**Hand-over after the customer visit**

The customer supplies builders of press, foundry and handling lines, who bolt robots into their own cells. They want a floor-standing six-axis industrial robot arm, 2,000 a year. One of them goes to a theatre and needs a seat for a performer on its tool flange. Only one seat is wanted, and it must unbolt.

- **Load:** 235 kg, seat included, centred up to 300 mm ahead of the flange.
- **Reach:** 2.55 m from the turning axis to the wrist's centre.
- **Travel, axes 1 to 6:** ±170°, −65 to +85°, −180 to +70°, ±300°, ±120°, ±360°.
- **Speed:** 100, 90, 90, 170, 120 and 190 degrees a second.
- **Rider:** up to 100 kg, held in. The seat must stand an emergency stop, taken as 3 g.
- **Mass:** 1,600 kg at most with the seat, for the cell builders' lifting gear.
- **Floor:** their plates have eight M24 threads, 235 and 305 mm ahead of and behind the turning axis, 322 mm to either side.
- **Tool flange:** ISO 9409-1-160, M12.
- **Supply:** 400 V drives in a separate cabinet, which we don't make. Cables arrive along the floor from behind, and none may wind round the outside of the column.
- **Power loss:** the arm must hold still and know its position afterwards. A fitter must be able to free one axis at a time without the drives.
- **Surroundings:** indoors, 5 to 40 °C, dust and oil mist.
- **Cost:** €36,000 to make, without cabinet or seat.

The maker is a mid-sized machine builder. It mills, welds, hobs, grinds bores, cuts and bends sheet, paints, and turns up to 500 mm long. It has no tooth grinder or line borer. Its suppliers forge, mould plastics and rubber, extrude, cast in sand and dies, heat-treat, wind springs and make circuit boards.

# The design

## What the load asks of six joints

At full reach the load's centre is 2.55 + 0.2 + 0.3 = 3.05 m from axis 1, with 200 mm from axis 5 to the flange. Motor torques below are before losses.

| Axis | Worst demand, N m | Motor × ratio, N m | Reducer or gear rating, N m | Motor speed needed / wound for, rpm |
|---|---|---|---|---|
| 1 | gaining 1 rad/s² at full reach: 235 × 3.05² = 2,200, and about 1,500 for the arm | 32 × 215 = 6,880 | 4,500 | 3,583 / 3,800 |
| 2 | 5,500 after balancing; 5,800 right back | 32 × 250 = 8,000 | 5,500 | 3,750 / 3,800 |
| 3 | 235 × 9.81 × 1.65 = 3,800, and about 1,200 for the wrist | 26 × 250 = 6,500 | 5,500 | 3,750 / 3,800 |
| 4 | 235 × 9.81 × 0.5 = 1,150 | 26 × 54 = 1,404 | 1,320 | 1,530 / 1,700 |
| 5 | 1,150 | 14 × 119.7 = 1,675 | 780 × 43/23 = 1,458 | 2,393 / 2,500 |
| 6 | rider 0.4 m off centre: 1,000 × 0.4 = 400 | 8 × 100 = 800 | 650 | 3,167 / 3,300 |

Axes 2 and 3 use the same type of cycloidal reducer, and axes 1 and 2 the same type of motor. The cost aim decides this: it doubles the order for two of the dearest bought parts. The stronger reducer that axis 2 needs will end the first of these savings.

## The layout, and what it beats

| Question | Choice | Alternative, and why it loses |
|---|---|---|
| Holding up the arm | spring balancer | A counterweight 0.6 m behind axis 2 needs 8,900 / (9.81 × 0.6) = 1,500 kg, nearly the whole mass limit |
| Driving the elbow | motor and reducer at the elbow | A parallelogram link from the shoulder meets dead centre within 180°; the travel is 250° |
| Driving the wrist | motor 5 in its neck, motor 6 in the tilting body | Nested shafts from the elbow would fill the forearm's cable bore |
| Cables at axes 1 and 4 | through the middle | Outside loops would wind up over ±170° and ±300° |
| Large bodies | sand-cast ductile iron | Welded boxes need cutting, jigging and stress relief 2,000 times a year |

The lower arm is 1,075 mm between axes. The wrist's centre is 1,142 mm ahead of axis 3 and 200 above it. With the lower arm at 85°, the reach is 320 + 1,071 + 1,159 = 2,550 mm.

## Springs that carry what axis 2 can't

The load alone puts 235 × 9.81 × 2.73 = 6,300 N m on axis 2, more than its reducer's rating. The balancer pulls on an ear pin 228 mm from that axis. Four nested springs of 24, 20, 16 and 13 mm wire give about 75 N/mm. Compressed by 295 mm with the arm upright, they pull 22 kN; 243 mm of stroke takes this to 40 kN. At full lean the lever is 222 mm, so they return 8,900 N m.

Neighbouring springs are wound in opposite hands, so that their coils can't mesh. They need 52CrMoV4, ground ends, presetting and peening, so a spring maker supplies them.

## A lower arm on one side

A single-sided arm needs one hub at each end; a fork would add a second bearing and bores in line across a gap. The arm is a cast box with 12 mm walls, swinging outward as it rises so that the elbow clears it. Both hubs flare into the walls, because the load enters there from one side. The upper hub is the weak place: about 160 MPa is estimated when axis 1 gives its peak torque, still to be tested.

Steel posts with polyurethane sleeves end axes 2 and 3 a degree beyond their travel. At axis 2's peak they take 13,000 / 0.214 = 61 kN. A crash at full speed bends them, and they are renewed.

## A forearm made in two lengths

Drive shaft and forearm in one piece would be 935 mm long, and the lathe takes 500. So a cast tube of 470 mm is bolted to a turned shaft of 469 mm inside the elbow. The shaft has a 50 mm cable bore and runs in two taper roller bearings. Two spur stages, 12 to 96 and 12 to 81 teeth, drive it from motor 4 beside it.

## Gears without a tooth grinder

Teeth are hobbed thin enough to mesh after growing in the quench. Bores and seats are then ground true to the teeth.

In the wrist, a bought right-angle gearbox drives 23, 32 and 43 teeth of module 4. Two meshes with 0.28 to 0.47 mm of play in all, at 86 mm radius, leave 11 to 19 minutes of arc on axis 5, and the gearbox adds up to 2. Axis 4 has 5 to 8. For most handling, gravity holds the teeth on one flank. Where it doesn't, a load 0.5 m from axis 5 can shift by 500 × 21 / 3,438 = 3 mm. Whether the cell builders can work with that is still to be asked; if they can't, the meshes need adjustable centres.

The large bearing seats of axis 4 are ground in one holding, and so are those of axis 5, which replaces line boring.

## A seat on a flange

A 12 mm stainless plate takes the flange's eleven M12 screws. Bent tubes and square rails are welded to it, and two gussets tie the seat rails to the plate. The rider sits 0.35 m ahead, so each half of the plate is twisted by 175 N m: 3 × 175,000 / (212 × 12²) = 17 MPa, or 52 at 3 g. Stress round the screws is higher, about 140 MPa by estimate. A lap belt is screwed to a solid rail behind the backrest. It can't safely hold a rider whom axis 4 or 6 turns upside down. A five-point harness must replace it, on stouter back posts raised to the shoulders. At 3 g its shoulder straps take about half of the rider's 2,940 N, 0.4 m above the armrests that brace the posts. That is 1,470 × 0.4 / 2 = 294 N m on each post, or about 370 MPa in the present 20 mm tube, and the steel yields at about 210. Posts, seat rails and their welds have to be worked out together.

The rider's head, not the backrest, limits how far axis 5 may tilt that way. At 80° the forearm would pass about 15 mm behind a head 0.8 m above the cushion. At 60° it stays about 320 mm away, and ISO 13854 asks for 300; posts raised to the shoulders clear it too. Even so, with axis 4 turned over and axis 3 near +70°, the lower arm would strike the rider's shoulder. The position monitor must therefore limit these two axes together as well. One seat justifies no press tools, so its metal is cut, bent and sawn.

## Materials and processes

| Pieces | Material | Process, and what it asks |
|---|---|---|
| Base, frame, arm, elbow, forearm tube, wrist, balancer housing | ductile iron | sand cast: draft, cores with openings, 3 or 4 mm of stock on machined faces |
| Gear, cable and motor covers | aluminium A356 | sand cast, faced |
| Spur gears, layshaft, idler axle | 16MnCr5 | turned, hobbed where toothed, case-hardened, ground |
| Tube shaft, journal, rod, turning disc | 42CrMo4 | turned |
| Piston, rod guide, cable sleeve | C45 | turned |
| Lids, cable brackets | S235, S355 | laser-cut, bent |
| Oil gaskets; dust gaskets | aramid fibre bound with NBR; foam | die-cut |
| Seat metalwork | stainless 304 | laser-cut, bent, sawn, welded |

Motors with brakes and resolvers, reducers, bearings, seals, connectors and the belt are bought.

## Cables, assembly and service

The harness enters at the base's rear and rises through the hollow reducer of axis 1. It leaves below the shoulder, climbs inside the lower arm, loops over the elbow and passes through the forearm. Plugs under the forearm's lid let the wrist come off.

Reducer 1 joins base and frame. Shoulder, lower arm and balancer follow, the balancer closed in a press. Elbow and wrist are built apart and bolted on; then come boards, harness, oil and calibration. Apart from the bought right-angle gearbox, each gear space has ports that are reached from outside.

## Check against the brief

| Target | Verdict |
|---|---|
| 235 kg, 300 mm ahead | axis 2 just reaches its rating of 5,500 N m between −50 and +85°, with no margin; **missed** right back, at 5,800. Axis 2 needs a stronger reducer of the same ratio, rated for a tenth more than that, 6,400 N m, and a frame and lower arm altered to take it |
| Reach 2.55 m | met, 2,550 mm |
| Travel | met by the bare arm. With the seat, axis 5 is held to 100°, and must be held to 60° on the backrest's side for the sake of the rider's head, where the position monitor in the model still allows 80°: **missed**. Axes 3 and 4 need limits with the seat too, still to be set before anyone rides. The show must take the missing tilt from axes 2 and 3, which can't give it everywhere. Is that enough for the theatre? |
| Speeds | met by motor speed; loaded cycles to be tested |
| Rider, 3 g stop | held in: **missed** until the harness is fitted, on posts, rails and welds that can bear it; 3 g stop: to be tested; the seat comes off with eleven screws. One failed brake could drop the rider, so the theatre's robot needs a second spring brake on each of axes 2 to 6, freed by the same button as the first and closing just after it, lest both together stop the seat harder than 3 g; room for them in the wrist has to be found |
| 1,600 kg | met: planned at 1,330 kg with the seat; the pieces add up to about 1,410 |
| Floor plates; flange | met: eight Ø26 holes at the given places; ISO 9409-1-160 |
| 400 V; cables from behind, none round the column | met: 400 V motors, both inlets in the base's rear face, and a harness that rises through a 60 mm sleeve in axis 1 |
| Power loss | holding is to be tested: the spring brakes must hold up to 5,800 / 250 = 23 N m at the motor. Position is kept by a battery for the turn counts: 3.6 Ah last 360 h at the 10 mA its lead is laid out for, and the board's real draw has yet to be measured. Release is met by six buttons, which work only on a service supply that is connected once the load is slung |
| Dust, oil mist, 5 to 40 °C | to be tested; gear spaces have gaskets, O-rings and lip seals |
| €36,000 | not costed; that must be done before release, from prices for 2,000 a year. Shared motors and sand castings serve it, while axis 2's stronger reducer adds to it |

Other weak spots are the play in axes 4 and 5, and the cable loop at the elbow. With axis 3 right back it bends on about 46 mm, where 64 is usual for moving cable, so the clamps beside it must be moved to widen the bend to 64 mm, and its life tested.

The stronger reducer, the harness and the second brakes are still missing from the model below. I won't release any robot before the reducer is in it, nor the theatre's before all three are and the monitor keeps the seat's limits.

design.py (build123d, millimetres) builds the pieces and their assembly, and ends with product, the parts list, where each made piece names the folder of its shop programs. Its other words: bodies: what moves as one, the first standing still; joins: how the copies of a body hold; joints: a tree, each at 0 in the pose drawn; loops: pins that close a linkage; couples: gears, screws, belts and cables; springs: their two ends; order: each copy with the way it comes from, and how far; show: about six seconds of the product at work; stands: false if it is held, hung or bolted down; mounted: what a wall, door or bench holds; carries: the load of its use; yearly: how many are made in a year; spec: the ratings, loads, sizes and flows of such a product; drives: what moves each axis; tools: tool points with their payload; harnesses: wires and cables with their ends, holds and runs, cut to length; tolerances: datums, sizes and fits that matter, by piece. Part 1 of 5:

FILE: design.py
"""Six-axis floor robot, 235 kg at 2.55 m, with a performer's chair on its tool flange.

Each link is drawn in its own frame: x forward, y to the robot's left, z up, with all axes at zero.
Round pieces are drawn along z, and their z is the link's coordinate along that axis.
"""
from collections import namedtuple
from functools import cache
from math import acos, atan2, cos, degrees, hypot, pi, radians, sin, tan

from build123d import *


# ------------------------------------------------------------------ how features are described
WAYS = {"+X": (1, 0, 0), "-X": (-1, 0, 0), "+Y": (0, 1, 0), "-Y": (0, -1, 0), "+Z": (0, 0, 1), "-Z": (0, 0, -1)}
Thread = namedtuple("Thread", "pitch core clear head key spot")
METRIC = {3: Thread(0.5, 2.5, 3.4, 5.5, 2.5, 6.5), 4: Thread(0.7, 3.3, 4.5, 7, 3, 8), 6: Thread(1, 5, 6.6, 10, 5, 11),
          8: Thread(1.25, 6.8, 9, 13, 6, 15), 10: Thread(1.5, 8.5, 11, 16, 8, 18), 12: Thread(1.75, 10.2, 13.5, 18, 10, 20),
          16: Thread(2, 14, 17.5, 24, 14, 26)}  # ISO 4762 screws, ISO 273 holes
Holes = namedtuple("Holes", "face points d depth screw thread pitch sink lead ream coned", defaults=(0, 0, 0, 0, 0, False, False))
Seat = namedtuple("Seat", "face d depth cored fit ground", defaults=(False, False))  # a milled round face or bore; cored: its cast hole
Land = namedtuple("Land", "face length width")  # a milled flat face
Gear = namedtuple("Gear", "module teeth start end shift", defaults=(0,))
Ring = namedtuple("Ring", "bore d width")
ORing = namedtuple("ORing", "bore cord")
Gasket = namedtuple("Gasket", "free fitted")
Key = namedtuple("Key", "shaft width height length depth z ways", defaults=(("+X",),))  # DIN 6885 A
Motor = namedtuple("Motor", "frame length spigot circle screw shank centre")
Reducer = namedtuple("Reducer", "length carrier case flange head_z mount_z race")
Clamp = namedtuple("Clamp", "bore reach stud width", defaults=(0, 24))


def facing(way, x=0, y=0, z=0):
    """The plane through a point that looks that way."""
    return Plane((x, y, z), x_dir=(0, 1, 0) if "X" in way else (1, 0, 0), z_dir=WAYS[way])


def polar(radius, angle, centre=(0, 0)):
    return centre[0] + radius * cos(radians(angle)), centre[1] + radius * sin(radians(angle))


def circle_of(count, d, first=0):
    return [polar(d / 2, first + k * 360 / count) for k in range(count)]


def flipped(points):
    """The same points, seen from the opposite face."""
    return [(u, -v, *rest) for u, v, *rest in points]


def both_sides(points):
    return [*points, *flipped([p for p in points if p[1]])[::-1]]


def tapped(face, points, size, length, lead=0):
    return Holes(face, points, METRIC[size].core, length + 3 * METRIC[size].pitch, size, length, METRIC[size].pitch, lead=lead)


def blind(face, points, size, length):
    """Tapped holes that stop short of an oil space."""
    return tapped(face, points, size, length)._replace(depth=length + 2 * METRIC[size].pitch)


def cleared(face, points, size, wall, sink=0, lead=0):
    return Holes(face, points, METRIC[size].clear, wall + 1, size, sink=sink, lead=lead)


def reamed(face, points, d, depth):
    return Holes(face, points, d, depth, ream=True)


def zero_seat(way, x=0, y=0, z=0):
    """A seat for the calibration gauge. Each axis has one on both of its links, and is at zero when the gauge enters both"""
    return reamed(facing(way, x, y, z), [(0, 0)], 6, 8)._replace(lead=3)


def tooling(face, points, wall, spot_of=8):
    """Holes that hold a casting on its fixture; the screw heads lie under the finished face."""
    return Holes(face, points, METRIC[8].clear, wall + 1, spot_of, sink=6, lead=STOCK, coned=True)


def oil_port(face, points, depth, sink=1):
    return Holes(face, points, 14.5, depth, 16, 16, 1.5, sink=sink, lead=4 * sink)  # DIN 908 M16x1.5


# ------------------------------------------------------------------ axes, and the pose
SHOULDER_X, SHOULDER_Z, ARM_LENGTH, ELBOW_RISE, FOREARM_LENGTH, FLANGE_X = 320, 780, 1075, 200, 1142, 200
RANGES = {1: (-170, 170), 2: (-65, 85), 3: (-180, 70), 4: (-300, 300), 5: (-120, 120), 6: (-360, 360)}
# The ranges are the bare robot's. With the chair fitted, the controller's two-channel position monitor keeps axis 5 within 100 degrees, and
# within 80 on the backrest's side. The brake buttons work only on the service supply, which is connected once the load hangs in a sling.
POSE = {1: -9, 2: 8, 3: -47, 4: 0, 5: 59, 6: 0}
SHOULDER = (SHOULDER_X, SHOULDER_Z)

# ------------------------------------------------------------------ shop sizes
STOCK, LEAD_IN, DRAFT = 4, 0.6, 1.5
SLIP, CENTRING, DOWEL_GRIP, PRESS, RUN, SHRINK, SPIGOT_PLAY, LIP_GRIP = 0.02, 0.05, 0.03, 0.04, 0.06, 0.08, 0.1, 1  # on the diameter
# A dowel is fast in one piece and has this play in the other: more in the lower arm, which it only clocks, and SLIP in the stub axles
DOWEL_PLAY, ARM_DOWEL_PLAY = 0.03, 0.2
DOWEL_POSITION = 0.04  # the dowel holes of the gear cases and their covers lie within a zone of this diameter
# The shop has no gear grinder, so each tooth is hobbed thin by TOOTH_PLAY and by the most that its gear grows in the quench. That is 0.21 to
# 0.25 a mesh, of which 0.13 or more is left for ovality and centre error; bores and seats are ground true to the hardened teeth
TOOTH_PLAY, QUENCH_GROWTH = 0.07, 0.001
SHEET, BRACKET_T, BRACKET_R = 3, 6, 8
GROOVE_DEPTH, GROOVE_WIDTH = 0.77, 1.35  # of an O-ring's cord
OIL_GASKET, DUST_GASKET = Gasket(0.5, 0.4), Gasket(3, 2)

# ------------------------------------------------------------------ bought units
LARGE_MOTOR = Motor(174, 300, 130, 200, 12, 28, 8)  # axes 1 and 2
MEDIUM_MOTOR = Motor(170, 265, 110, 190, 10, 24, 6)  # axis 3
ROLL_MOTOR = Motor(142, 250, 110, 165, 10, 24, 6)  # axis 4
WRIST_MOTOR = Motor(115, 260, 95, 136, 8, 20, 6)  # axis 5
SMALL_MOTOR = Motor(100, 170, 80, 115, 6, 16, 6)  # axis 6
MOTOR_FLANGE, MOTOR_CAP, MOTOR_NOSE, MOTOR_BORE, MOTOR_SPIGOT, SOCKET_PITCH, SOCKET_HEIGHT = 14, 50, 10, 36, 3.5, 34, 12
SIDE_SOCKETS, TIE_BRIDGE_Z = (55.5, 8, -152), -96  # on motor 6: height, half pitch, mouth; and the bridge that its leads are tied to
MOTOR_KEYS = {motor: Key(motor.shank, *size, 25, depth, -8) for motor, size, depth in
              ((LARGE_MOTOR, (8, 7), 4), (MEDIUM_MOTOR, (8, 7), 4), (WRIST_MOTOR, (6, 6), 3.5), (SMALL_MOTOR, (5, 5), 3), (ROLL_MOTOR, (8, 7), 4))}
MOTOR_RINGS = {motor: ORing(motor.spigot + 5, 3) for motor in MOTOR_KEYS}
MOTOR_FLOOR, PINION_GRIP, PINION_SCREWS = MOTOR_NOSE - MOTOR_BORE, 11, {1: 100, 2: 80, 3: 80, 4: 80, 6: 120}  # the screws' lengths, by axis
TURN_REDUCER = Reducer(132, 280, 320, 390, 107, 125, 10)
ARM_REDUCER = Reducer(110, 280, 320, 370, 62, 87, 10)
DISC_REDUCER = Reducer(68, 128, 150, 183, 24, 40, 6)
CARRIER_COLLAR = 3
CASE_RINGS = {TURN_REDUCER: ORing(325, 3), ARM_REDUCER: ORing(322, 3), DISC_REDUCER: ORing(152, 1.5)}
SLEEVE_RING, TUBE_RING, GEARBOX_RING, DRAIN_RING = ORing(78, 3), ORing(84, 3), ORing(125, 1.5), ORing(14, 3)
LAY_SHIM, TILT_SHIM, LAY_WASHER = Ring(41, 46.8, 0.5), Ring(100.2, 120, 0.5), Ring(21, 37, 3)  # shims are picked to preload the taper bearings
TURN_RATIO, ARM_RATIO, BEVEL_RATIO, DISC_RATIO = 43, 250, 64, 100
TURN_CASE_BOLTS, TURN_CARRIER_BOLTS, CENTRE_BOLTS = circle_of(16, 360), circle_of(12, 236, 15), circle_of(6, 98)
ARM_CASE_BOLTS = circle_of(20, 346, 9)
ARM_CARRIER_BOLTS = [polar(116, group + 14 * k) for group in (40, 160, 280) for k in range(-2, 3)]
ARM_DOWEL, DISC_DOWEL = [polar(116, 100)], [(56, 0)]
DISC_CASE_BOLTS, DISC_CARRIER_BOLTS = circle_of(10, 167, 18), circle_of(8, 76)
ARM_MOTOR_Z, ARM_PILOT, ARM_OIL_Z = 142, 5, 114  # from the reducer's output face
NOSE_BEARING, MAIN_BEARING, LAY_BEARING, ROLLER_LEAN = Ring(160, 220, 38), Ring(100, 140, 25), Ring(20, 47, 15.25), 11
EAR_BEARING, IDLER_BEARING, ROD_BUSH, TRUNNION_BUSH = Ring(50, 90, 23), Ring(55, 68, 35), Ring(55, 60, 40), Ring(60, 65, 30)
PINION_BEARING, GREASE_SHIELD = Ring(35, 62, 14), Ring(100.2, 137, 0.5)
CAGE_ROOM = {MAIN_BEARING: (131, 5), LAY_BEARING: (41, 2.5)}  # diameter and depth that stay free behind a cup
NOSE_SEAL, TILT_SEAL, CENTRE_SEAL, ROD_SEAL = Ring(190, 220, 12), Ring(100, 120, 8), Ring(70, 90, 10), Ring(55, 65, 7)
EAR_SEAL = Ring(62, 80, 8)
BASE_CLAMP, TRUNK_CLAMP, ARM_CLAMP, ELBOW_CLAMP = Clamp(26, 42), Clamp(25, 42), Clamp(24, 41), Clamp(24, 41, width=60)
REAR_CLAMP, TUBE_CLAMP, WRIST_CLAMP = Clamp(15, 36, 12), Clamp(15, 77), Clamp(10, 30)
CLAMP_WALL, CLAMP_STEM = 5, 16

# ------------------------------------------------------------------ base
BASE_TOP, BASE_REAR, BASE_CEILING, FOOT_HEIGHT = 180, -730, 145, 42
BASE_OUTLINE = both_sides([(377, 120, 120), (330, 230, 90), (350, 360, 45), (190, 360, 45), (110, 315, 120), (-110, 315, 120),
                           (-190, 360, 45), (-350, 360, 45), (-330, 150, 20)])
PEDESTAL = [(0, 30), (312, 30), (296, 85, 60), (205, 172, 25), (158, 174, 4), (152, 184), (0, 184)]
PEDESTAL_ROOM = [(0, -60), (294, -60), (282, 76, 50), (205, BASE_CEILING, 30), (38, BASE_CEILING, 14), (38, 230), (0, 230)]
BASE_RIB, BASE_RIB_T, BASE_RIB_ANGLES = [(190, 30), (365, 30), (360, 55, 15), (200, 165)], 24, (49, 131, 229, 311)
TUNNEL_ROWS = [(BASE_REAR, 165, 190), (-420, 165, 190), (-190, 150, 160)]  # x, half width, height
TUNNEL_ROOM_ROWS = [(BASE_REAR - 50, 138, 164), (BASE_REAR + 25, 138, 164), (BASE_REAR + 45, 152, 172), (-420, 152, 172), (-180, 136, 140)]
TUNNEL_SILL, HATCH_X, HATCH = 24, -570, (250, 270)
ANCHORS = both_sides([(x, 322) for x in (-305, -235, 235, 305)])  # for M24
STOP_RADIUS, STOP_D, STOP_BOSS_TOP, STOP_DEPTH, STOP_TOP = 252, 40, 268, 58, 360
STOP_BOSS = [(0, 36), (57, 36), (38, STOP_BOSS_TOP + STOCK), (0, STOP_BOSS_TOP + STOCK)]
STOP_ROOM = [(0, 50), (28, 50), (25, 188), (15, 198), (14, 310), (0, 310)]
BASE_CLAMP_X, BASE_CLAMP_Z, BASE_CLAMP_TOP = -395, 112, 192
HATCH_BOLTS = both_sides([(x, 123) for x in (-113, 0, 113)])
PANEL, PANEL_Z, PANEL_BOLTS = (322, 182), 94, both_sides([(y, 81) for y in (-149, 0, 149)])
POWER_INLET, SIGNAL_INLET, EARTH_POINT = (-35, 0), (65, 0), (105, -35)
POWER_CUTOUT, POWER_BOLTS = (112, 35), both_sides([(-65, 16), (65, 16)])  # bulkhead housing of size 24 B
NUT_FLATS, NUT_HEIGHT, LUG_T = 10, 5.2, 1  # ISO 4032 M6; the tongue of a ring terminal
SIGNAL_CUTOUT, SIGNAL_BOLTS = 20, circle_of(4, 32, 45)  # M23 receptacle with a 28 mm flange
SLEEVE_BORE = 60
DRAIN_AT, DRAIN_Y, DRAIN_Z, DRAIN_PAD = (0, 110), 240, 160, [(110, -26, 54, 130, 243), (176, -22, 50, 134, 239)]  # the pad: z, x from, x to, y from, y to
SLEEVE_OUTSIDE, SLEEVE_INSIDE = (174, (96 - RUN, BASE_TOP - 0.1), (CENTRE_SEAL.bore, 410)), (174, (SLEEVE_BORE, 410))
BASE_UNDERSIDE = [Land(facing("-Z", x, y), *size) for x, y, *size in both_sides([(0, 278, 724, 188), (300, 0, 180, 400), (-476, 158, 532, 84), (-696, 0, 92, 260)])]
BASE_TOP_CUTS = [Seat(facing("+Z", z=BASE_TOP), 320, 0, 70), Seat(facing("+Z", z=BASE_TOP), 96, 6, 70, True),
                 Land(facing("+Z", x=HATCH_X, z=192), HATCH[0] + 20, HATCH[1] + 20),
                 Seat(facing("+Z", x=STOP_RADIUS, z=STOP_BOSS_TOP), 84, 0, 0),
                 Seat(facing("+Z", x=STOP_RADIUS, z=STOP_BOSS_TOP), STOP_D, STOP_DEPTH, 0, True)]
HATCH_FACE, PANEL_FACE = BASE_TOP_CUTS[2].face, facing("-X", x=BASE_REAR, z=PANEL_Z)
BASE_HOLES = {"carrier": cleared(facing("-Z", z=BASE_CEILING), TURN_CARRIER_BOLTS, 16, 35, sink=2, lead=1),
              "anchors": Holes(facing("+Z", z=FOOT_HEIGHT), ANCHORS, 26, FOOT_HEIGHT + 1),
              "hatch": tapped(HATCH_FACE, HATCH_BOLTS, 6, 12), "panel": tapped(PANEL_FACE, PANEL_BOLTS, 6, 14),
              "clamp": cleared(facing("+Z", x=BASE_CLAMP_X, z=BASE_CLAMP_TOP), [(0, 0)], 8, 80, sink=10),
              "stop": tapped(facing("+X", x=STOP_RADIUS + 41, z=240), [(0, 0)], 8, 24, lead=2),
              "sump": Holes(facing("+Z", z=BASE_TOP), [DRAIN_AT], 10, BASE_TOP - DRAIN_Z),
              "drain": oil_port(facing("+Y", y=DRAIN_Y, z=DRAIN_Z), [(0, 0)], DRAIN_Y - DRAIN_AT[1] + 6, sink=0)._replace(lead=2),
              "zero 1": zero_seat("+Y", 32, DRAIN_Y, DRAIN_Z)}
BASE_TOOLING = tooling(facing("-Z"), both_sides([(-305, 215), (-165, 305), (165, 305), (330, 120)]), FOOT_HEIGHT, 12)

# ------------------------------------------------------------------ axis 1 drive
DECK_BOTTOM, DECK_TOP = BASE_TOP + TURN_REDUCER.mount_z, 400
CENTRE_WHEEL, TURN_PINION = Gear(2.5, 100, 326, 350), Gear(2.5, 20, 48, 75)
CENTRE_WHEEL_BORE, CENTRE_WEB, MOTOR_1_ANGLE = 80, 15, 123.75
MOTOR_1_AT = polar(CENTRE_WHEEL.module * (CENTRE_WHEEL.teeth + TURN_PINION.teeth) / 2, MOTOR_1_ANGLE)
MOTOR_1_FACE = Plane((*MOTOR_1_AT, DECK_TOP), x_dir=(*polar(1, MOTOR_1_ANGLE - 90), 0), z_dir=(0, 0, 1))
CENTRE_WHEEL_HOLES = cleared(facing("+Z", z=CENTRE_WHEEL.start + CENTRE_WEB), CENTRE_BOLTS, 8, CENTRE_WEB)

# ------------------------------------------------------------------ balancer: x runs from its trunnions to its ear
TRUNNION, BALANCER_Y, EAR_ON_ARM = (-365, 632), -190, (-222, -50)
EAR = polar(hypot(*EAR_ON_ARM), degrees(atan2(EAR_ON_ARM[1], EAR_ON_ARM[0])) - POSE[2], SHOULDER)
EAR_X, BALANCER_TILT = hypot(EAR[0] - TRUNNION[0], EAR[1] - TRUNNION[1]), degrees(atan2(EAR[1] - TRUNNION[1], EAR[0] - TRUNNION[0]))
CAN_REAR, CAN_FRONT, SPRING_FRONT, SPRING_REAR, ROD_REAR, ROD_FRONT = -150, 392, 352, -128, -86, 408
CAN_FLANGE = -128  # behind it the housing goes on, narrower, to the rear plate
CAN_OUTSIDE = [(0, CAN_REAR - STOCK), (161, CAN_REAR - STOCK), (161, CAN_FLANGE - 1), (176, CAN_FLANGE, 2), (176, -90, 10), (158, -78, 8), (158, 364, 18), (122, 373, 6),
               (114, 388, 8), (92, 390), (90, CAN_FRONT + STOCK), (0, CAN_FRONT + STOCK)]
CAN_ROOM = [(0, CAN_REAR - 65), (147, CAN_REAR - 65), (147, SPRING_FRONT, 4), (59, SPRING_FRONT), (55, 362), (46, 362), (46, 450), (0, 450)]
TRUNNION_SHOULDER, TRUNNION_END, CRADLE_HALF = 174.5, 204, 175
LIFT_EYE_X, LIFT_EYE, LIFT_EYE_T = 115, [(-42, 150), (42, 150), (20, 188, 18), (-20, 188, 18)], 14
CAN_BOLTS, CAP_BOLTS, GUIDE_BOLTS, PISTON_BOLTS = circle_of(8, 308, 22.5), circle_of(4, 136, 45), circle_of(6, 146), circle_of(4, 31, 45)
CAN_REAR_CUTS = [Seat(facing("-X", x=CAN_REAR), 348, 0, 290)]
CAN_FRONT_CUTS = [Seat(facing("+X", x=CAN_FRONT), 190, 0, 88), Seat(facing("+X", x=CAN_FRONT), 100, 32, 88, True)]
CAN_HOLES = {"rear": tapped(facing("-X", x=CAN_REAR), CAN_BOLTS, 8, 20), "guide": tapped(facing("+X", x=CAN_FRONT), GUIDE_BOLTS, 8, 18),
             "eye": Holes(facing("+Y", x=LIFT_EYE_X, y=LIFT_EYE_T / 2, z=171), [(0, 0)], 18, LIFT_EYE_T + 1)}
CAN_TOOLING = cleared(facing("-X", x=CAN_FLANGE - 1), circle_of(4, 335, 45), 8, 52)
# inside the balancer
GUIDE_OUTSIDE = (215, (84, 360), (100 - RUN, CAN_FRONT), (172, 406))
GUIDE_INSIDE = (215, (ROD_BUSH.d, 255), (57, 359), (ROD_BUSH.d, 399), (ROD_SEAL.d, 406))
GUIDE_HOLES = cleared(facing("+Z", z=406), GUIDE_BOLTS, 8, 14, sink=8)
PISTON_REAR = CAN_REAR + 4
PISTON_OUTSIDE = (PISTON_REAR, (286, SPRING_REAR), (116, -104), (90, -66))
PISTON_INSIDE = (ROD_REAR, (ROD_BUSH.bore, -66))
PISTON_HOLES = cleared(facing("-Z", z=PISTON_REAR), PISTON_BOLTS, 12, ROD_REAR - PISTON_REAR)
ROD_OUTSIDE, EAR_THREAD, EAR_PITCH, EAR_SHANK = (ROD_REAR, (ROD_BUSH.bore - RUN, ROD_FRONT)), 27, 2, 42
ROD_HOLES = [tapped(facing("-Z", z=ROD_REAR), PISTON_BOLTS, 12, 26),
             Holes(facing("+Z", z=ROD_FRONT), [(0, 0)], EAR_THREAD - EAR_PITCH, 54, EAR_THREAD, 46, EAR_PITCH)]
EAR_D, EAR_WIDTH, EAR_NECK, EAR_CORE = 124, 60, 50, 72
EAR_SHOULDER = ROD_FRONT - EAR_X
EAR_CUTS = [Seat(facing("-Y", y=-EAR_WIDTH / 2), 116, 0, 66), Seat(facing("-Y", y=-EAR_WIDTH / 2), EAR_SEAL.d, EAR_WIDTH + 1, 68, True),
            Seat(facing("-Y", y=-EAR_WIDTH / 2), EAR_BEARING.d - PRESS, (EAR_WIDTH + EAR_BEARING.width) / 2, EAR_SEAL.d - 1, True)]
EAR_PORTS = [tapped(facing(way, y=16).offset(EAR_D / 2 - 1), [(0, 0)], 8, 24, lead=1) for way in ("+X", "-X")]  # grease inlet and vent, between bearing and seal
LUG_FACE, PIN_DEPTH = -157, 40
PIN_OUTSIDE = (-PIN_DEPTH + 1, (EAR_BEARING.bore - SLIP, 44.5), (62, 50))
PIN_HOLE, SPACER = cleared(facing("+Z", z=50), [(0, 0)], 12, 49 + PIN_DEPTH, sink=13), Ring(50.2, 62, 21.5)
EAR_CAP_REACH = (EAR_BEARING.width - EAR_WIDTH) / 2 + 0.2  # its spigot backs the outer ring
EAR_CAP_OUTSIDE, EAR_CAP_INSIDE = (EAR_CAP_REACH, (EAR_BEARING.d + PRESS, 0), (100, 3)), (EAR_CAP_REACH, (80, -1))
REAR_PLATE = Ring(100, 328, 12)  # bears the springs while the hydraulic tool sets the rod
REAR_CAP_OUTSIDE, REAR_CAP_INSIDE = (0, (156, 5), (112, 20)), (0, (100, 15))
# Together 22 kN with the arm upright; at full stroke 40 kN, under 800 MPa and 42 mm or more from solid. With 235 kg on the flange, axis 2
# holds 5100 N m at most; with it 300 mm ahead of the flange, 5500 from -50 to +85 degrees and 5800 with the lower arm right back.
SPRINGS = {"outer": dict(wire=24, outer=286, active_coils=6.25, hand="right"), "middle": dict(wire=20, outer=233, active_coils=7.75, hand="left"),
           "inner": dict(wire=16, outer=186, active_coils=10, hand="right"), "core": dict(wire=13, outer=148, active_coils=13, hand="left")}
SPRING_FREE, SPRING_NAMES = 778, [f"{name.capitalize()} spring" for name in SPRINGS]
# trunnion bracket: z runs outward from the cradle, x down along the bracket
BRACKET_LEAN, BRACKET_THICK = 32, 45
BRACKET_OUTLINE = both_sides([(212, 76, 28), (-62, 57, 54)])
BRACKET_BOLTS, BRACKET_DOWELS = both_sides([(150, 20), (188, 20)]), both_sides([(172, 52)])
BRACKET_CUTS = [Land(facing("-Z", x=75), 290, 170), Seat(facing("-Z"), TRUNNION_BUSH.d, 32, 0, True)]
BRACKET_HOLES = {"bolts": cleared(facing("+Z", z=BRACKET_THICK), BRACKET_BOLTS, 16, BRACKET_THICK, sink=17),
                 "dowels": reamed(facing("+Z", z=BRACKET_THICK), BRACKET_DOWELS, 16 + DOWEL_PLAY, BRACKET_THICK + 1)}
CRADLE_FACES = [Plane((TRUNNION[0], BALANCER_Y + side * CRADLE_HALF, TRUNNION[1]), z_dir=(0, side, 0),
                      x_dir=(sin(radians(BRACKET_LEAN)), 0, -cos(radians(BRACKET_LEAN)))) for side in (-1, 1)]

# ------------------------------------------------------------------ frame
HUB_Y, TOP_HUB_Y = -90, -270  # output faces of reducers 2 and 3
RING_Y, MOTOR_2_Y = HUB_Y + ARM_REDUCER.mount_z, HUB_Y + ARM_MOTOR_Z
DECK = [(0, DECK_BOTTOM - STOCK), (218, DECK_BOTTOM - STOCK), (218, 356, 6), (200, 360, 6), (192, DECK_TOP - 2, 14), (0, DECK_TOP - 2)]
DECK_ROOM = [(0, 250), (135, 250), (135, 360, 6), (38, 368, 6), (38, 460), (0, 460)]
DECK_BOSSES, DECK_BOSS = [polar(186, -44), polar(186, -85)], [(0, 350), (31, 350), (24, 420, 10), (0, 420)]
COLUMN_ROWS = [(366, 60, 270, -100, 112), (425, 62, 392, -94, 110), (535, 68, 492, -86, 112), (660, 86, 530, -80, 102),
               (780, 110, 531, -80, 74)]  # z, x from, x to, y from, y to
COLUMN_R, BELLY_TOP, FRAME_PARTING = 42, 590, RING_Y + 2
SHOULDER_RING = [(0, RING_Y - STOCK), (215, RING_Y - STOCK), (212, 82, 24), (132, 88, 10), (124, MOTOR_2_Y + STOCK), (0, MOTOR_2_Y + STOCK)]
SHOULDER_ROOM = [(0, -60), (154, -60), (154, 38), (184, 38, 8), (184, 68, 10), (142, 68, 6), (136, HUB_Y + ARM_OIL_Z, 4), (40, HUB_Y + ARM_OIL_Z), (40, 140), (0, 140)]
SHOULDER_DISH = [(0, RING_Y + 1), (220, RING_Y + 1), (228, -58, 30), (300, -82, 100), (520, -125), (0, -125)]
COLUMN_ROOMS = {(-56, 82): [(20, 492), (95, 492, 10), (112, 408, 20), (335, 408, 20), (458, 548, 20), (290, 518, 150), (170, 562, 40), (20, 572)],
                (20, 78): [(112, 500, 10), (426, 506, 10), (456, 578, 10), (244, 578, 120), (112, 700, 10)]}  # y from and to: outline
# The oil room of axis 2 falls to a sump, whose drain comes out ahead of the board pocket
SUMP, SUMP_Y, SUMP_PORT = [(312, 595), (396, 592, 60), (440, 596, 10), (478, 680, 10), (312, 680)], (39, 67), facing("+Y", 396, 112, 599)
COLUMN_BOSS = facing("+Y", 492, FRAME_PARTING, 545)
WINDOW_AT, WINDOW_RIM = (232, 468), [(48, 60), (74, 60), (68, 102, 8), (48, 102, 8)]
CRADLE_ROWS = [(-369, -346, -190, 432, 545), (-335, -342, -152, 414, 535), (-270, -312, -96, 382, 490), (-190, -300, -64, 368, 452),
               (-110, -312, -82, 368, 490), (-50, -340, -130, 368, 535), (-11, -346, -170, 368, 545)]  # y, x from, x to, z from, z to
CRADLE_ROOM_ROWS = [(-322, -300, -180, 438, 492), (-270, -288, -125, 404, 442), (-190, -276, -105, 388, 416), (-110, -290, -115, 388, 442),
                    (-56, -304, -150, 388, 492)]
CRADLE_CORE_HOLES = [(-248, -110), (-230, -240)]
CRADLE_R, CRADLE_SWEEP, CRADLE_TILTS = 21, 166, (-7, 31)
# A haunch joins the cradle's underside to the deck's rim, inside the stop pin's circle: radius and z; from and to its angles
CRADLE_HAUNCH, HAUNCH_ANGLES = [(180, 330), (217, 330), (219, 362, 16), (250, 376), (250, 380), (180, 380)], (184, 248)
# The stop lug of axis 1 is also a rib from the deck to the cradle's inner end, and runs out into its underside: x and z
STOP_LUG, STOP_LUG_T = [(-170, 303), (-216, 303), (-274, 326, 20), (-330, 372, 8), (-330, 396, 8), (-170, 396)], 34
CRADLE_LEDGE = (-326, -282, -112, -24), (334, 400)  # under the cradle, outside the stop pin's circle: x and y from and to; z from and to
POCKET = [(105, 405, 22), (290, 405, 30), (365, 490, 30), (365, 642, 22), (105, 642, 22)]  # board pocket
POCKET_WALL, POCKET_FLOOR, POCKET_FACE, POCKET_ENTRY = 16, 104, 170, (136, 530)
POCKET_BOLTS = [(125, 413), (280, 413), (357, 505), (357, 622), (235, 634), (113, 622)]
BOARD, BOARD_Z = {"measuring": (80, 96), "brake": (80, 84)}, {"measuring": 485, "brake": 578}
BOARD_T, BOARD_X, STANDOFF = 1.6, 252, 30
BOARD_BOLTS = both_sides([(-20, 37), (35, 37)])
SOCKET_X, SOCKETS = -31, {"measuring": {-40: 3, -13.5: 11, 26.5: 12}, "brake": {24: 2, -4: 6}}  # Micro-Fit 3.0 headers, no two alike: y, and pins in a row
BUTTONS, BUTTON_D = [(x, y) for x in (6, 26) for y in (-22, 0, 22)], 9
GUARD, GUARD_HOLE, GUARD_BOLTS = (-8, 40, -47, 47), 14, both_sides([(16, 38)])  # each button lies 4 deep in a finger hole of its own
GROMMET, GROMMET_X = Ring(23, 44, 14), 106
BATTERY_AT, BATTERY = (150, 442), Ring(0, 17, 50)
GUIDE_PAD = facing("-Y", x=420, y=-84, z=535)
CENTRE_PAD = Plane((0, -90, DECK_TOP), x_dir=WAYS["+Y"], z_dir=WAYS["+Z"])
# The stops of axes 2 and 3 are solid steel posts, pressed into bored bosses and met a degree beyond each range. They bear the drives'
# peak torque; in a crash at full speed they bend, and are then renewed
BUFFER_D, BUFFER_HEIGHT, POST_D, POST_DEPTH, POST_BOSS, LUG_WIDTH = 52, 45, 36, 55, (62, 70), 44
BUFFER = Ring(POST_D + SPIGOT_PLAY, BUFFER_D, BUFFER_HEIGHT - 1)
POST_OUTSIDE = (-POST_DEPTH, (POST_D + RUN, BUFFER_HEIGHT))
STRIKER_RADIUS, STRIKER_ANGLE, BUFFER_LEAD = 214, 150, 15.5


def post_seats(way, y, places):
    faces = [facing(way, x, y, z) for x, z in places]
    return [cut for face in faces for cut in (Seat(face, BUFFER_D + 4, 0, 0), Seat(face, POST_D, POST_DEPTH, 0, True))]


FRAME_BUFFERS = [polar(STRIKER_RADIUS, STRIKER_ANGLE - limit + lead, SHOULDER) for limit, lead in zip(RANGES[2], (BUFFER_LEAD, -BUFFER_LEAD))]
RING_FACE, MOTOR_2_FACE = facing("-Y", SHOULDER_X, RING_Y, SHOULDER_Z), facing("+Y", SHOULDER_X, MOTOR_2_Y, SHOULDER_Z)
DECK_FACE, FOOT_BOLTS = facing("-Z", z=DECK_BOTTOM), [(0, -13), (0, 13)]
FRAME_CUTS = {
    "deck underside": [Seat(DECK_FACE, 448, 0, 266), Seat(DECK_FACE, TURN_REDUCER.case, 8, 266, True, ground=True)],
    "deck top": [Seat(MOTOR_1_FACE, 236, 0, 0), Seat(MOTOR_1_FACE, LARGE_MOTOR.spigot, 5, 0, True, ground=True), Seat(MOTOR_1_FACE, 62, 78, 0),
                 Seat(facing("+Z", z=DECK_TOP), 112, 0, 72), Seat(facing("+Z", z=DECK_TOP), CENTRE_SEAL.d, CENTRE_SEAL.width, 72, True),
                 Land(facing("+Z", y=-74, z=DECK_TOP), 68, 80)],
    "reducer side": [Seat(RING_FACE, 436, 0, 300), Seat(RING_FACE, ARM_REDUCER.case, 25, 300, True, ground=True),
                     *post_seats("-Y", RING_Y, FRAME_BUFFERS)],
    "outer cradle face": [Land(facing("-Y", -267, BALANCER_Y - CRADLE_HALF, 488), 180, 136)],
    "motor side": [Seat(MOTOR_2_FACE, 240, 0, 76), Seat(MOTOR_2_FACE, LARGE_MOTOR.spigot, 5, 76, True, ground=True),
                   Land(facing("+Y", 235, POCKET_FACE, 524), 280, 256)],
    "inner cradle face": [Land(facing("+Y", -258, BALANCER_Y + CRADLE_HALF, 486), 206, 140)]}
FRAME_HOLES = {"reducer 1": tapped(DECK_FACE, TURN_CASE_BOLTS, 16, 27), "reducer 2": tapped(RING_FACE, ARM_CASE_BOLTS, 12, 24),
               "motor 1": tapped(MOTOR_1_FACE, circle_of(4, LARGE_MOTOR.circle, 45), 12, 20),
               "motor 2": blind(MOTOR_2_FACE, circle_of(4, LARGE_MOTOR.circle, 45), 12, 19),
               "lid": tapped(facing("+Y", y=POCKET_FACE), flipped(POCKET_BOLTS), 6, 14),
               "boards": tapped(facing("+Y", y=POCKET_FLOOR), [(BOARD_X + u, v - z) for z in BOARD_Z.values() for u, v in BOARD_BOLTS], 3, 8),
               "battery": tapped(facing("+Y", BATTERY_AT[0], POCKET_FLOOR, BATTERY_AT[1] + 17), [(0, 0)], 4, 10),
               "guide": tapped(GUIDE_PAD, FOOT_BOLTS, 8, 16), "centre": tapped(CENTRE_PAD, FOOT_BOLTS, 8, 16),
               "outer bracket": tapped(CRADLE_FACES[0], BRACKET_BOLTS, 16, 26), "inner bracket": tapped(CRADLE_FACES[1], BRACKET_BOLTS, 16, 26),
               "outer dowels": reamed(CRADLE_FACES[0], BRACKET_DOWELS, 16, 26), "inner dowels": reamed(CRADLE_FACES[1], BRACKET_DOWELS, 16, 26),
               "zero 1": zero_seat("+Y", 32, 215, 330), "zero 2": zero_seat("+X", SHOULDER_X + 214, 30, SHOULDER_Z),
               "oil 1": oil_port(facing("+Z", z=DECK_TOP - 2), [(-105, -20)], 40),
               "oil 2": oil_port(facing("+Y", SHOULDER_X, 86, SHOULDER_Z), [polar(146, 0), polar(146, 270)], 66),  # level and fill
               "drain 2": oil_port(SUMP_PORT, [(0, 0)], 50)}
FRAME_TOOLING = {"deck": tooling(DECK_FACE, [polar(207, a) for a in (65, -75, -167)], 56),
                 "ring": tooling(RING_FACE, [polar(198, a) for a in (18, 36, 72, 90, 108, 144, 162)], 90, 10)}

# ------------------------------------------------------------------ lower arm
ARM_ROWS = [(-10, -180, 182, -250, -86, 70), (100, -178, 195, -255, -86, 70), (200, -162, 200, -260, -78, 70),
            (295, -146, 200, -265, -72, 70), (410, -147, 198, -277, -88, 66), (540, -158, 192, -303, -118, 58),
            (675, -175, 189, -338, -153, 51), (800, -187, 188, -366, -186, 45), (895, -185, 181, -378, -218, 40),
            (985, -174, 167, -381, -244, 36), (1075, -150, 150, -381, -258, 34)]  # z, x from, x to, y outside, y inside, bevel
ARM_WALL, ARM_EDGE_R = 12, 24
HUB_R, HUB_FACE, HUB_RIM, TOP_HUB_R, TOP_FACE, TOP_RIM, TOP_RECESS_R = 186, -130, -140, 154, -305, -320, 133
LOWER_MOUTH = Plane((0, HUB_RIM, 20), z_dir=(-0.12, -0.78, -0.62))
UPPER_MOUTH = [(-420, 915), (TOP_RIM, 1052, 80), (TOP_RIM + 4, 1100), (-420, 1100)]  # y, z; the walls run out smoothly into the rim
# Each hub flares into the inner wall and both side walls by a saddle (radius, y), and the side walls thicken toward the mouths (x, z)
HUB_SADDLE = [(176, -136), (205, -128, 20), (240, -102, 60), (320, -76), (320, -40), (176, -40)]
TOP_SADDLE = [(140, -314), (195, -308, 20), (226, -252, 40), (315, -181), (315, -140), (140, -140)]
ARM_CHEEKS = [[(-220, -30), (-154, -30), (-148, 140, 100), (-146, 290), (-220, 290)], [(220, -30), (162, -30), (170, 130, 100), (196, 270), (220, 270)],
              *[[(side * 220, 1100), (side * 137, 1100), (side * 141, 985, 100), (side * 186, 850), (side * 220, 850)] for side in (-1, 1)]]
ARM_FLANGE, ARM_FLANGE_X = [(-230, 872), (-186, 840, 10), (-164, 738, 200), (-126, 588, 200), (-112, 470), (-140, 470)], (167, 181)  # on the front inner edge: y, z
UPPER_NOTCH, UPPER_NOTCH_R = (-10, 1105), 180
ARM_WEB = [(-120, -135), (-262, -118, 50), (-266, 0, 200), (-232, 150, 40), (-140, 235), (-100, 100)]
ARM_WEB_Y, LUG_R = -105, 52
ARM_BOSSES = [(45, -308, 518), (-90, -376, 805), (-100, -308, 518), (60, -376, 805)]  # the first two carry cable clamps
ARM_BOSS_D, ARM_BOSS_LENGTH = 34, 34
ARM_RIBS, ARM_RIB_Z = (-42, 52), (810, 895)
ARM_FRONT_BOSS = facing("+X", 196, -186, 588)
ELBOW_STRIKER_RADIUS, ARM_BUFFER_Y, ARM_EARTH = 232, -209, (-30, 135)
ARM_BUFFERS = [polar(ELBOW_STRIKER_RADIUS, angle, (0, ARM_LENGTH)) for angle in (-49, -133)]
HUB_INSIDE, TOP_INSIDE = facing("+Y", y=HUB_Y + ARM_PILOT), facing("+Y", y=TOP_HUB_Y + ARM_PILOT, z=ARM_LENGTH)
HUB_OUTSIDE, TOP_OUTSIDE = facing("-Y", y=HUB_FACE), facing("-Y", y=TOP_FACE, z=ARM_LENGTH)
LUG = facing("-Y", EAR_ON_ARM[0], LUG_FACE, EAR_ON_ARM[1])
CASE_RELIEF = ARM_REDUCER.case + 8  # both hubs are faced beyond the reducer's case, which turns against them
ARM_CUTS = {"reducer seats": [cut for face in (HUB_INSIDE, TOP_INSIDE) for cut in (Seat(face, CASE_RELIEF, 0, 170), Seat(face, ARM_REDUCER.carrier, ARM_PILOT, 170, True))]
            + post_seats("+Y", ARM_BUFFER_Y, ARM_BUFFERS),
            "ear lug": [Seat(LUG, 100, 0, 0), Seat(LUG, EAR_BEARING.bore, PIN_DEPTH, 0, True)]}
ARM_HOLES = {"shoulder": cleared(HUB_OUTSIDE, ARM_CARRIER_BOLTS, 16, 40, sink=13), "elbow": cleared(TOP_OUTSIDE, ARM_CARRIER_BOLTS, 16, 35, sink=13),
             "shoulder dowel": Holes(HUB_INSIDE.offset(-ARM_PILOT), flipped(ARM_DOWEL), 12 + ARM_DOWEL_PLAY, 17),
             "elbow dowel": Holes(TOP_INSIDE.offset(-ARM_PILOT), flipped(ARM_DOWEL), 12 + ARM_DOWEL_PLAY, 17),
             "pin": tapped(LUG.offset(-PIN_DEPTH), [(0, 0)], 12, 33),
             "earth": tapped(HUB_OUTSIDE, [ARM_EARTH], 6, 14), "front": tapped(ARM_FRONT_BOSS, [(0, 0)], 10, 21),
             "zero 2": zero_seat("+X", HUB_R, -112), "zero 3": zero_seat("+X", TOP_HUB_R, -288, ARM_LENGTH),
             **{f"clamp {k + 1}": cleared(facing("-Y", *at), [(0, 0)], 8, ARM_BOSS_LENGTH, sink=9) for k, at in enumerate(ARM_BOSSES[:2])},
             **{f"accessory {k + 1}": tapped(facing("-Y", *at), [(0, 0)], 12, 18) for k, at in enumerate(ARM_BOSSES[2:])}}
ARM_TOOLING = [cleared(HUB_OUTSIDE, both_sides([(-70, 30), (70, 30)]), 8, 40), cleared(TOP_OUTSIDE, [(-6, 48), (14, -22)], 8, 35)]

# ------------------------------------------------------------------ axis 4 drive: z is x of the forearm
ROLL_WHEEL, LAY_PINION = Gear(3, 81, -258, -210, -0.35), Gear(3, 12, -260, -209, 0.35)
LAY_WHEEL, ROLL_PINION, ROLL_NECK = Gear(2, 96, -304, -284, -0.35), Gear(2, 12, 28, 50, 0.35), 20
LAY_Y = ROLL_WHEEL.module * (ROLL_WHEEL.teeth + LAY_PINION.teeth) / 2
MOTOR_4_Y = LAY_Y + LAY_WHEEL.module * (LAY_WHEEL.teeth + ROLL_PINION.teeth) / 2
NOSE_X, TUBE_REAR, REAR_BEARING_X, CASE_X, MOTOR_4_X, LAY_FRONT, LAY_REAR, NUT_X, SHAFT_END = 130, 115, -175, -280, -255, -207, -307, -262, -350
# Both wheels are shrunk on and keyed. The lock nut holds the large one against a shoulder, and a shim ahead of it sets the bearings.
# The shim is picked with a sliding gauge sleeve in the wheel's place. Each wheel has threads for a puller, which bears on its shaft's end.
ROLL_PULLER = tapped(facing("-Z", z=ROLL_WHEEL.start), circle_of(4, 170, 45), 12, 24)
LAY_PULLER = tapped(facing("-Z", z=LAY_WHEEL.start), circle_of(2, 90, 90), 10, LAY_WHEEL.end - LAY_WHEEL.start + 3)
GEAR_FLOOR, WHEEL_SHOULDER = -205, REAR_BEARING_X - MAIN_BEARING.width - TILT_SHIM.width
WHEEL_SEAT, LAY_SEAT, LOCK_NUT, SHAFT_BORE, SHAFT_HEAD_X = 95, 30, Ring(90, 120, 16), 50, 72
SOCKET_DEPTH = 6
SHAFT_OUTSIDE = (SHAFT_END, (CENTRE_SEAL.bore, -280), (LOCK_NUT.bore, -263), (86, -258), (WHEEL_SEAT + SHRINK, WHEEL_SHOULDER),
                 (MAIN_BEARING.bore + SLIP, SHAFT_HEAD_X), (NOSE_BEARING.bore + PRESS, TUBE_REAR), (90 - RUN, TUBE_REAR + SOCKET_DEPTH - GROOVE_DEPTH * TUBE_RING.cord))
SHAFT_INSIDE = (SHAFT_END, (SHAFT_BORE, SHAFT_OUTSIDE[-1][1]))
SHAFT_BOLTS, LOCK_NUT_PITCH, FUNNEL_EDGE = circle_of(12, 130, 15), 2, 3
SHAFT_HOLES = cleared(facing("+Z", z=TUBE_REAR), SHAFT_BOLTS, 12, TUBE_REAR - SHAFT_HEAD_X)
WHEEL_KEY, LAY_KEY = Key(WHEEL_SEAT, 25, 14, 50, 9, -229.5, ("+X", "-X")), Key(LAY_SEAT, 8, 7, 40, 4, -282)
FUNNEL_OUTSIDE, FUNNEL_INSIDE = (SHAFT_END - 12, (84, SHAFT_END), (SHAFT_BORE - 0.4, SHAFT_END + 20)), (SHAFT_END - 12, (43, SHAFT_END + 20))
FUNNEL_BOLTS = circle_of(3, 60)
FUNNEL_HOLES, SHAFT_END_HOLES = cleared(facing("-Z", z=SHAFT_END - 12), FUNNEL_BOLTS, 4, 12, sink=5), tapped(facing("-Z", z=SHAFT_END), FUNNEL_BOLTS, 4, 8)

# ------------------------------------------------------------------ elbow housing and its gear cover
ELBOW_RING_Y, MOTOR_3_Y = TOP_HUB_Y + ARM_REDUCER.mount_z, TOP_HUB_Y + ARM_MOTOR_Z
ELBOW_RING = [(0, ELBOW_RING_Y - STOCK), (198, ELBOW_RING_Y - STOCK), (200, -132, 24), (140, -92, 30), (118, -70, 10), (0, -70)]
ELBOW_BARREL = [(0, -270), (149, -270), (146, -193, 22), (122, -166, 25), (104, -15, 150), (124, 72, 20), (124, NOSE_X + STOCK), (0, NOSE_X + STOCK)]
ELBOW_ROOM = [(0, -340), (128, -340), (128, GEAR_FLOOR, 6), (66, GEAR_FLOOR), (66, -178), (62, -174), (62, -158), (106, -146, 12), (88, -40), (88, 30, 40),
              (102, 68), (102, NOSE_X + STOCK), (132, NOSE_X + STOCK), (136, 190), (0, 190)]
ELBOW_WEB_ROWS = [(40, -170, 170, -160, -84), (140, -188, 134, -150, -10), (225, -200, 112, -112, 0), (272, -204, 104, -64, 0)]
ELBOW_WEB_ROOM_ROWS = [(112, -152, 58, -132, -56), (160, -152, 56, -122, -30), (232, -148, 40, -90, -20)]
WELL_R, WELL_WALL = 108, 13  # motor 3 lies in a well, whose wall arches into the oil room of axis 4
CASE_R = (151, 108)  # round the forearm and round motor 4
ELBOW_LUGS = {34: [(130, -80), (150, -180), (250, -180, 8), (246, -140, 20)],  # the striker of axis 3, at its angle: radius, y
              -36: [(120, -74), (150, -160), (246, -160, 8), (240, -108, 20)]}
ELBOW_PAD, REAR_CLAMP_FACE = facing("-Y", 85, -116, 268), facing("+Z", -262, 130, 336)
ELBOW_FACE, MOTOR_3_FACE = facing("-Y", y=ELBOW_RING_Y), facing("+Y", y=MOTOR_3_Y)
NOSE_FACE, CASE_FACE = facing("+X", NOSE_X, 0, ELBOW_RISE), facing("-X", CASE_X, 0, ELBOW_RISE)
MOTOR_4_FACE = facing("+X", MOTOR_4_X, MOTOR_4_Y, ELBOW_RISE)
CASE_BOLTS = both_sides([polar(99, 20, (MOTOR_4_Y, 0)), polar(99, 80, (MOTOR_4_Y, 0)), (145, 118), polar(142, 80), polar(142, 120), polar(142, 160)])
CASE_DOWELS = [(205, 108), (85, -129)]
ELBOW_PORTS = [Plane(Rot(0, angle, 0) * facing("+X", 201, -160).location) for angle in (108, 180)]  # drain; fill and level


def cup_seat(face, bearing, depth, cored=0):
    """The bore that grips a taper bearing's cup, and the room for its cage behind it."""
    # The shop has no line borer: the two seats of axis 4, and those of axis 5, are milled with stock and ground in one holding
    d, more = CAGE_ROOM[bearing]
    return [Seat(face, d, depth + more, cored), Seat(face, bearing.d - PRESS, depth, d, True, ground=bearing is MAIN_BEARING)]


ELBOW_CUTS = {
    "reducer side": [Seat(ELBOW_FACE, 408, 0, 300), Seat(ELBOW_FACE, ARM_REDUCER.case, 25, 300, True, ground=True)],
    "motor side": [Seat(MOTOR_3_FACE, 2 * WELL_R - 2, 0, 86), Seat(MOTOR_3_FACE, MEDIUM_MOTOR.spigot, 5, 86, True, ground=True)],
    "gear side": [Land(facing("-X", CASE_X, 102, ELBOW_RISE), 530, 324),
                  *cup_seat(facing("-X", GEAR_FLOOR, 0, ELBOW_RISE), MAIN_BEARING, REAR_BEARING_X - GEAR_FLOOR, 120),
                  *cup_seat(facing("-X", GEAR_FLOOR, LAY_Y, ELBOW_RISE), LAY_BEARING, LAY_FRONT + LAY_BEARING.width - GEAR_FLOOR)],
    "nose": [Seat(NOSE_FACE, 260, 0, 200), Seat(NOSE_FACE, NOSE_BEARING.d - PRESS, NOSE_X - TUBE_REAR + NOSE_BEARING.width, 200, True, ground=True)],
    "motor 4 seat": [Land(MOTOR_4_FACE, 146, 146), Seat(MOTOR_4_FACE, ROLL_MOTOR.spigot, 5, 0, True, ground=True), Seat(MOTOR_4_FACE, 50, 26, 0)]}

ELBOW_HOLES = {"reducer": tapped(ELBOW_FACE, ARM_CASE_BOLTS, 12, 24), "motor 3": blind(MOTOR_3_FACE, circle_of(4, MEDIUM_MOTOR.circle, 45), 10, 14),
               "motor 4": blind(MOTOR_4_FACE, circle_of(4, ROLL_MOTOR.circle, 45), 10, 14), "cover": tapped(CASE_FACE, CASE_BOLTS, 8, 16),
               "dowels": reamed(CASE_FACE, CASE_DOWELS, 8, 12), "bracket": tapped(ELBOW_PAD, [(v, u) for u, v in FOOT_BOLTS], 8, 15),
               "clamp": tapped(REAR_CLAMP_FACE, [(0, 0)], 8, 15), **{name: oil_port(face, [(0, 0)], 49, sink=0) for name, face in zip(("drain", "fill"), ELBOW_PORTS)},
               "zero 3": zero_seat("+X", 199, -165), "zero 4": zero_seat("+Y", 105, 124, ELBOW_RISE)}
ELBOW_TOOLING = {"case": tooling(CASE_FACE, both_sides([(MOTOR_4_Y + 96, 0), (174, 110)]), 30),
                 "ring": tooling(ELBOW_FACE, [polar(184, a) for a in (-18, -72, -162)], 68, 12)}
COVER_ROWS = [(-STOCK, 0), (13, 1), (14, 17), (33, 18.5), (46, 26), (54, 44)]  # height, set in from the flange
COVER_RIM, COVER_FLOOR, COVER_BOSS = 25, 28, [(0, 40), (68, 40), (60, 68, 6), (0, 68)]
COVER_CUTS = [Land(facing("-Z", x=102), 530, 324), Seat(facing("-Z", z=COVER_FLOOR), 74, 40.5, 0), Seat(facing("-Z", z=COVER_FLOOR), CENTRE_SEAL.d, 14, 70, True),
              *cup_seat(facing("-Z", x=LAY_Y, z=COVER_FLOOR), LAY_BEARING, CASE_X - OIL_GASKET.fitted - LAY_REAR + LAY_BEARING.width + LAY_SHIM.width - COVER_FLOOR)]
COVER_HOLES = {"bolts": cleared(facing("+Z", z=13), CASE_BOLTS, 8, 13 + STOCK, sink=1, lead=2), "dowels": reamed(facing("-Z"), flipped(CASE_DOWELS), 8 + DOWEL_PLAY, 15),
               "oil": oil_port(facing("+Z", z=54), [(70, -70), (70, 70)], 28)}

# ------------------------------------------------------------------ forearm tube
WRIST_X = -562  # the wrist's rear face, from axis 5
TUBE_FRONT, TUBE_FLANGE, WRIST_PILOT, WRIST_BOLT_R, WRIST_BOLT_STEP = FOREARM_LENGTH + WRIST_X, 18, 160, 92, 18.5
# No screw stands ahead of the lid's boss, which would bar the driver; the dowel that clocks the wrist stands there
WRIST_BOLTS, WRIST_DOWEL = both_sides([polar(WRIST_BOLT_R, 180 - WRIST_BOLT_STEP * (k + 0.5)) for k in range(8)]), [(WRIST_BOLT_R, 0)]
TUBE_OUTSIDE = [(0, TUBE_REAR - 3), (98, TUBE_REAR - 3), (98, 130), (112, 132), (112, 166, 8), (88, 184, 20), (81, 552, 4), (84, 559),
                (106, 560), (106, TUBE_FRONT + 8), (0, TUBE_FRONT + 8)]
TUBE_ROOM = [(0, 60), (30, 60), (30, 152, 8), (74, 160, 12), (71, 540), (71, 650), (0, 650)]
TUBE_SOCKET = [(45 + LEAD_IN, TUBE_REAR), (45, TUBE_REAR + LEAD_IN), (45, TUBE_REAR + SOCKET_DEPTH)]
TUBE_REAR_CUT = [TUBE_SOCKET[0], (NOSE_SEAL.bore / 2 - 1.5, TUBE_REAR), (NOSE_SEAL.bore / 2, TUBE_REAR + 1.5), (NOSE_SEAL.bore / 2, 134), (116, 134)]
TUBE_FRONT_CUT = [(66, TUBE_FRONT + 5), (79, TUBE_FRONT + 5), ((WRIST_PILOT - RUN) / 2, TUBE_FRONT + 4), ((WRIST_PILOT - RUN) / 2, TUBE_FRONT),
                  (103, TUBE_FRONT), (103, 556)]
TUBE_RELIEF = Ring(164, 220, 9)  # turned behind the flange, for the screw heads
TUBE_LID_FACE, TUBE_LID, TUBE_WINDOW = facing("+Y", x=365, y=89), (260, 90), (224, 58)
TUBE_LID_BOLTS, TUBE_CLAMP_X = both_sides([(-105, 37), (0, 37), (105, 37)]), 275
TUBE_HOLES = {"shaft": tapped(facing("-X", x=TUBE_REAR), SHAFT_BOLTS, 12, 26), "lid": tapped(TUBE_LID_FACE, TUBE_LID_BOLTS, 6, 12),
              "wrist": cleared(facing("+X", x=TUBE_FRONT), WRIST_BOLTS, 12, TUBE_FLANGE), "zero 4": zero_seat("+Y", 150, 112),
              "dowel": reamed(facing("+X", x=TUBE_FRONT), WRIST_DOWEL, 8 + DOWEL_PLAY, TUBE_FLANGE + 1)}

# ------------------------------------------------------------------ wrist: x from axis 5
# Pinion and idler are carried on both sides: by the fork, and by the dowelled gear cover
TILT_WHEEL, IDLER, TILT_PINION = (Gear(4, teeth, 129, 175) for teeth in (43, 32, 23))
OUTBOARD_Y, AXLE_HEAD = IDLER.end + 1, 76
IDLER_X = -TILT_WHEEL.module * (TILT_WHEEL.teeth + IDLER.teeth) / 2
GEARBOX_X = IDLER_X - IDLER.module * (IDLER.teeth + TILT_PINION.teeth) / 2
GAP_HALF, CHEEK_Y, OVAL_X, MOTOR_5_X, BODY_HALF = 95, 128, -232, -467, 88
SEAL_BOSS_D, SEAL_Y = 140, 90  # inside each cheek
FORK_ROWS = [(-CHEEK_Y - STOCK, 122, 115), (0, 126, 119), (60, 120, 113), (CHEEK_Y + STOCK, 100, 95)]  # y, rear radius, front radius
NECK = [(0, WRIST_X - STOCK), (103, WRIST_X - STOCK), (104, -490, 60), (121, -430, 60), (120, -330), (108, -225), (0, -225)]
NECK_SHOULDER = [(-127, -372, 60), (-120, -432, 72), (-60, -458, 92)]  # y, rear end, half height
NECK_ROOM = [(0, -450), (86, -450, 8), (106, -410, 30), (104, -300), (96, -215, 20), (56, -172, 15), (0, -172)]
FORK_GAP = both_sides([(200, 150), (-214, 150), (-155, 50, 60)])
FORK_WINDOW, WRIST_CLAMP_X, WRIST_CABLE_Y = (-258, 54, -150, 40), -385, 68
GEARBOX_D, GEARBOX_FLANGE, GEARBOX_Y, GEARBOX_END, GEARBOX_BOLTS = 124, 148, 110, -62, circle_of(16, 136, 11.25)
GEARBOX_HUB, GEARBOX_CORE = 76, GEARBOX_D - 2 * STOCK
TILT_CIRCLE, TILT_SHANK, AXLE_SEAT, AXLE_DEPTH = circle_of(8, 74, 22.5), 50, 45, 29
TILT_PILOT, PILOT_LENGTH = 56, 5  # centres wheel and journal in the tilting body
TILT_DOWELS, TILT_BOLTS = TILT_CIRCLE[1::4], TILT_CIRCLE[::2] + TILT_CIRCLE[3::4]
TILT_DOWEL_HOLES, TILT_KEY = reamed(facing("-Z", z=BODY_HALF), flipped(TILT_DOWELS), 12 + SLIP, 17), Key(TILT_SHANK, 14, 9, 63, 5.5, GEARBOX_Y - 22)
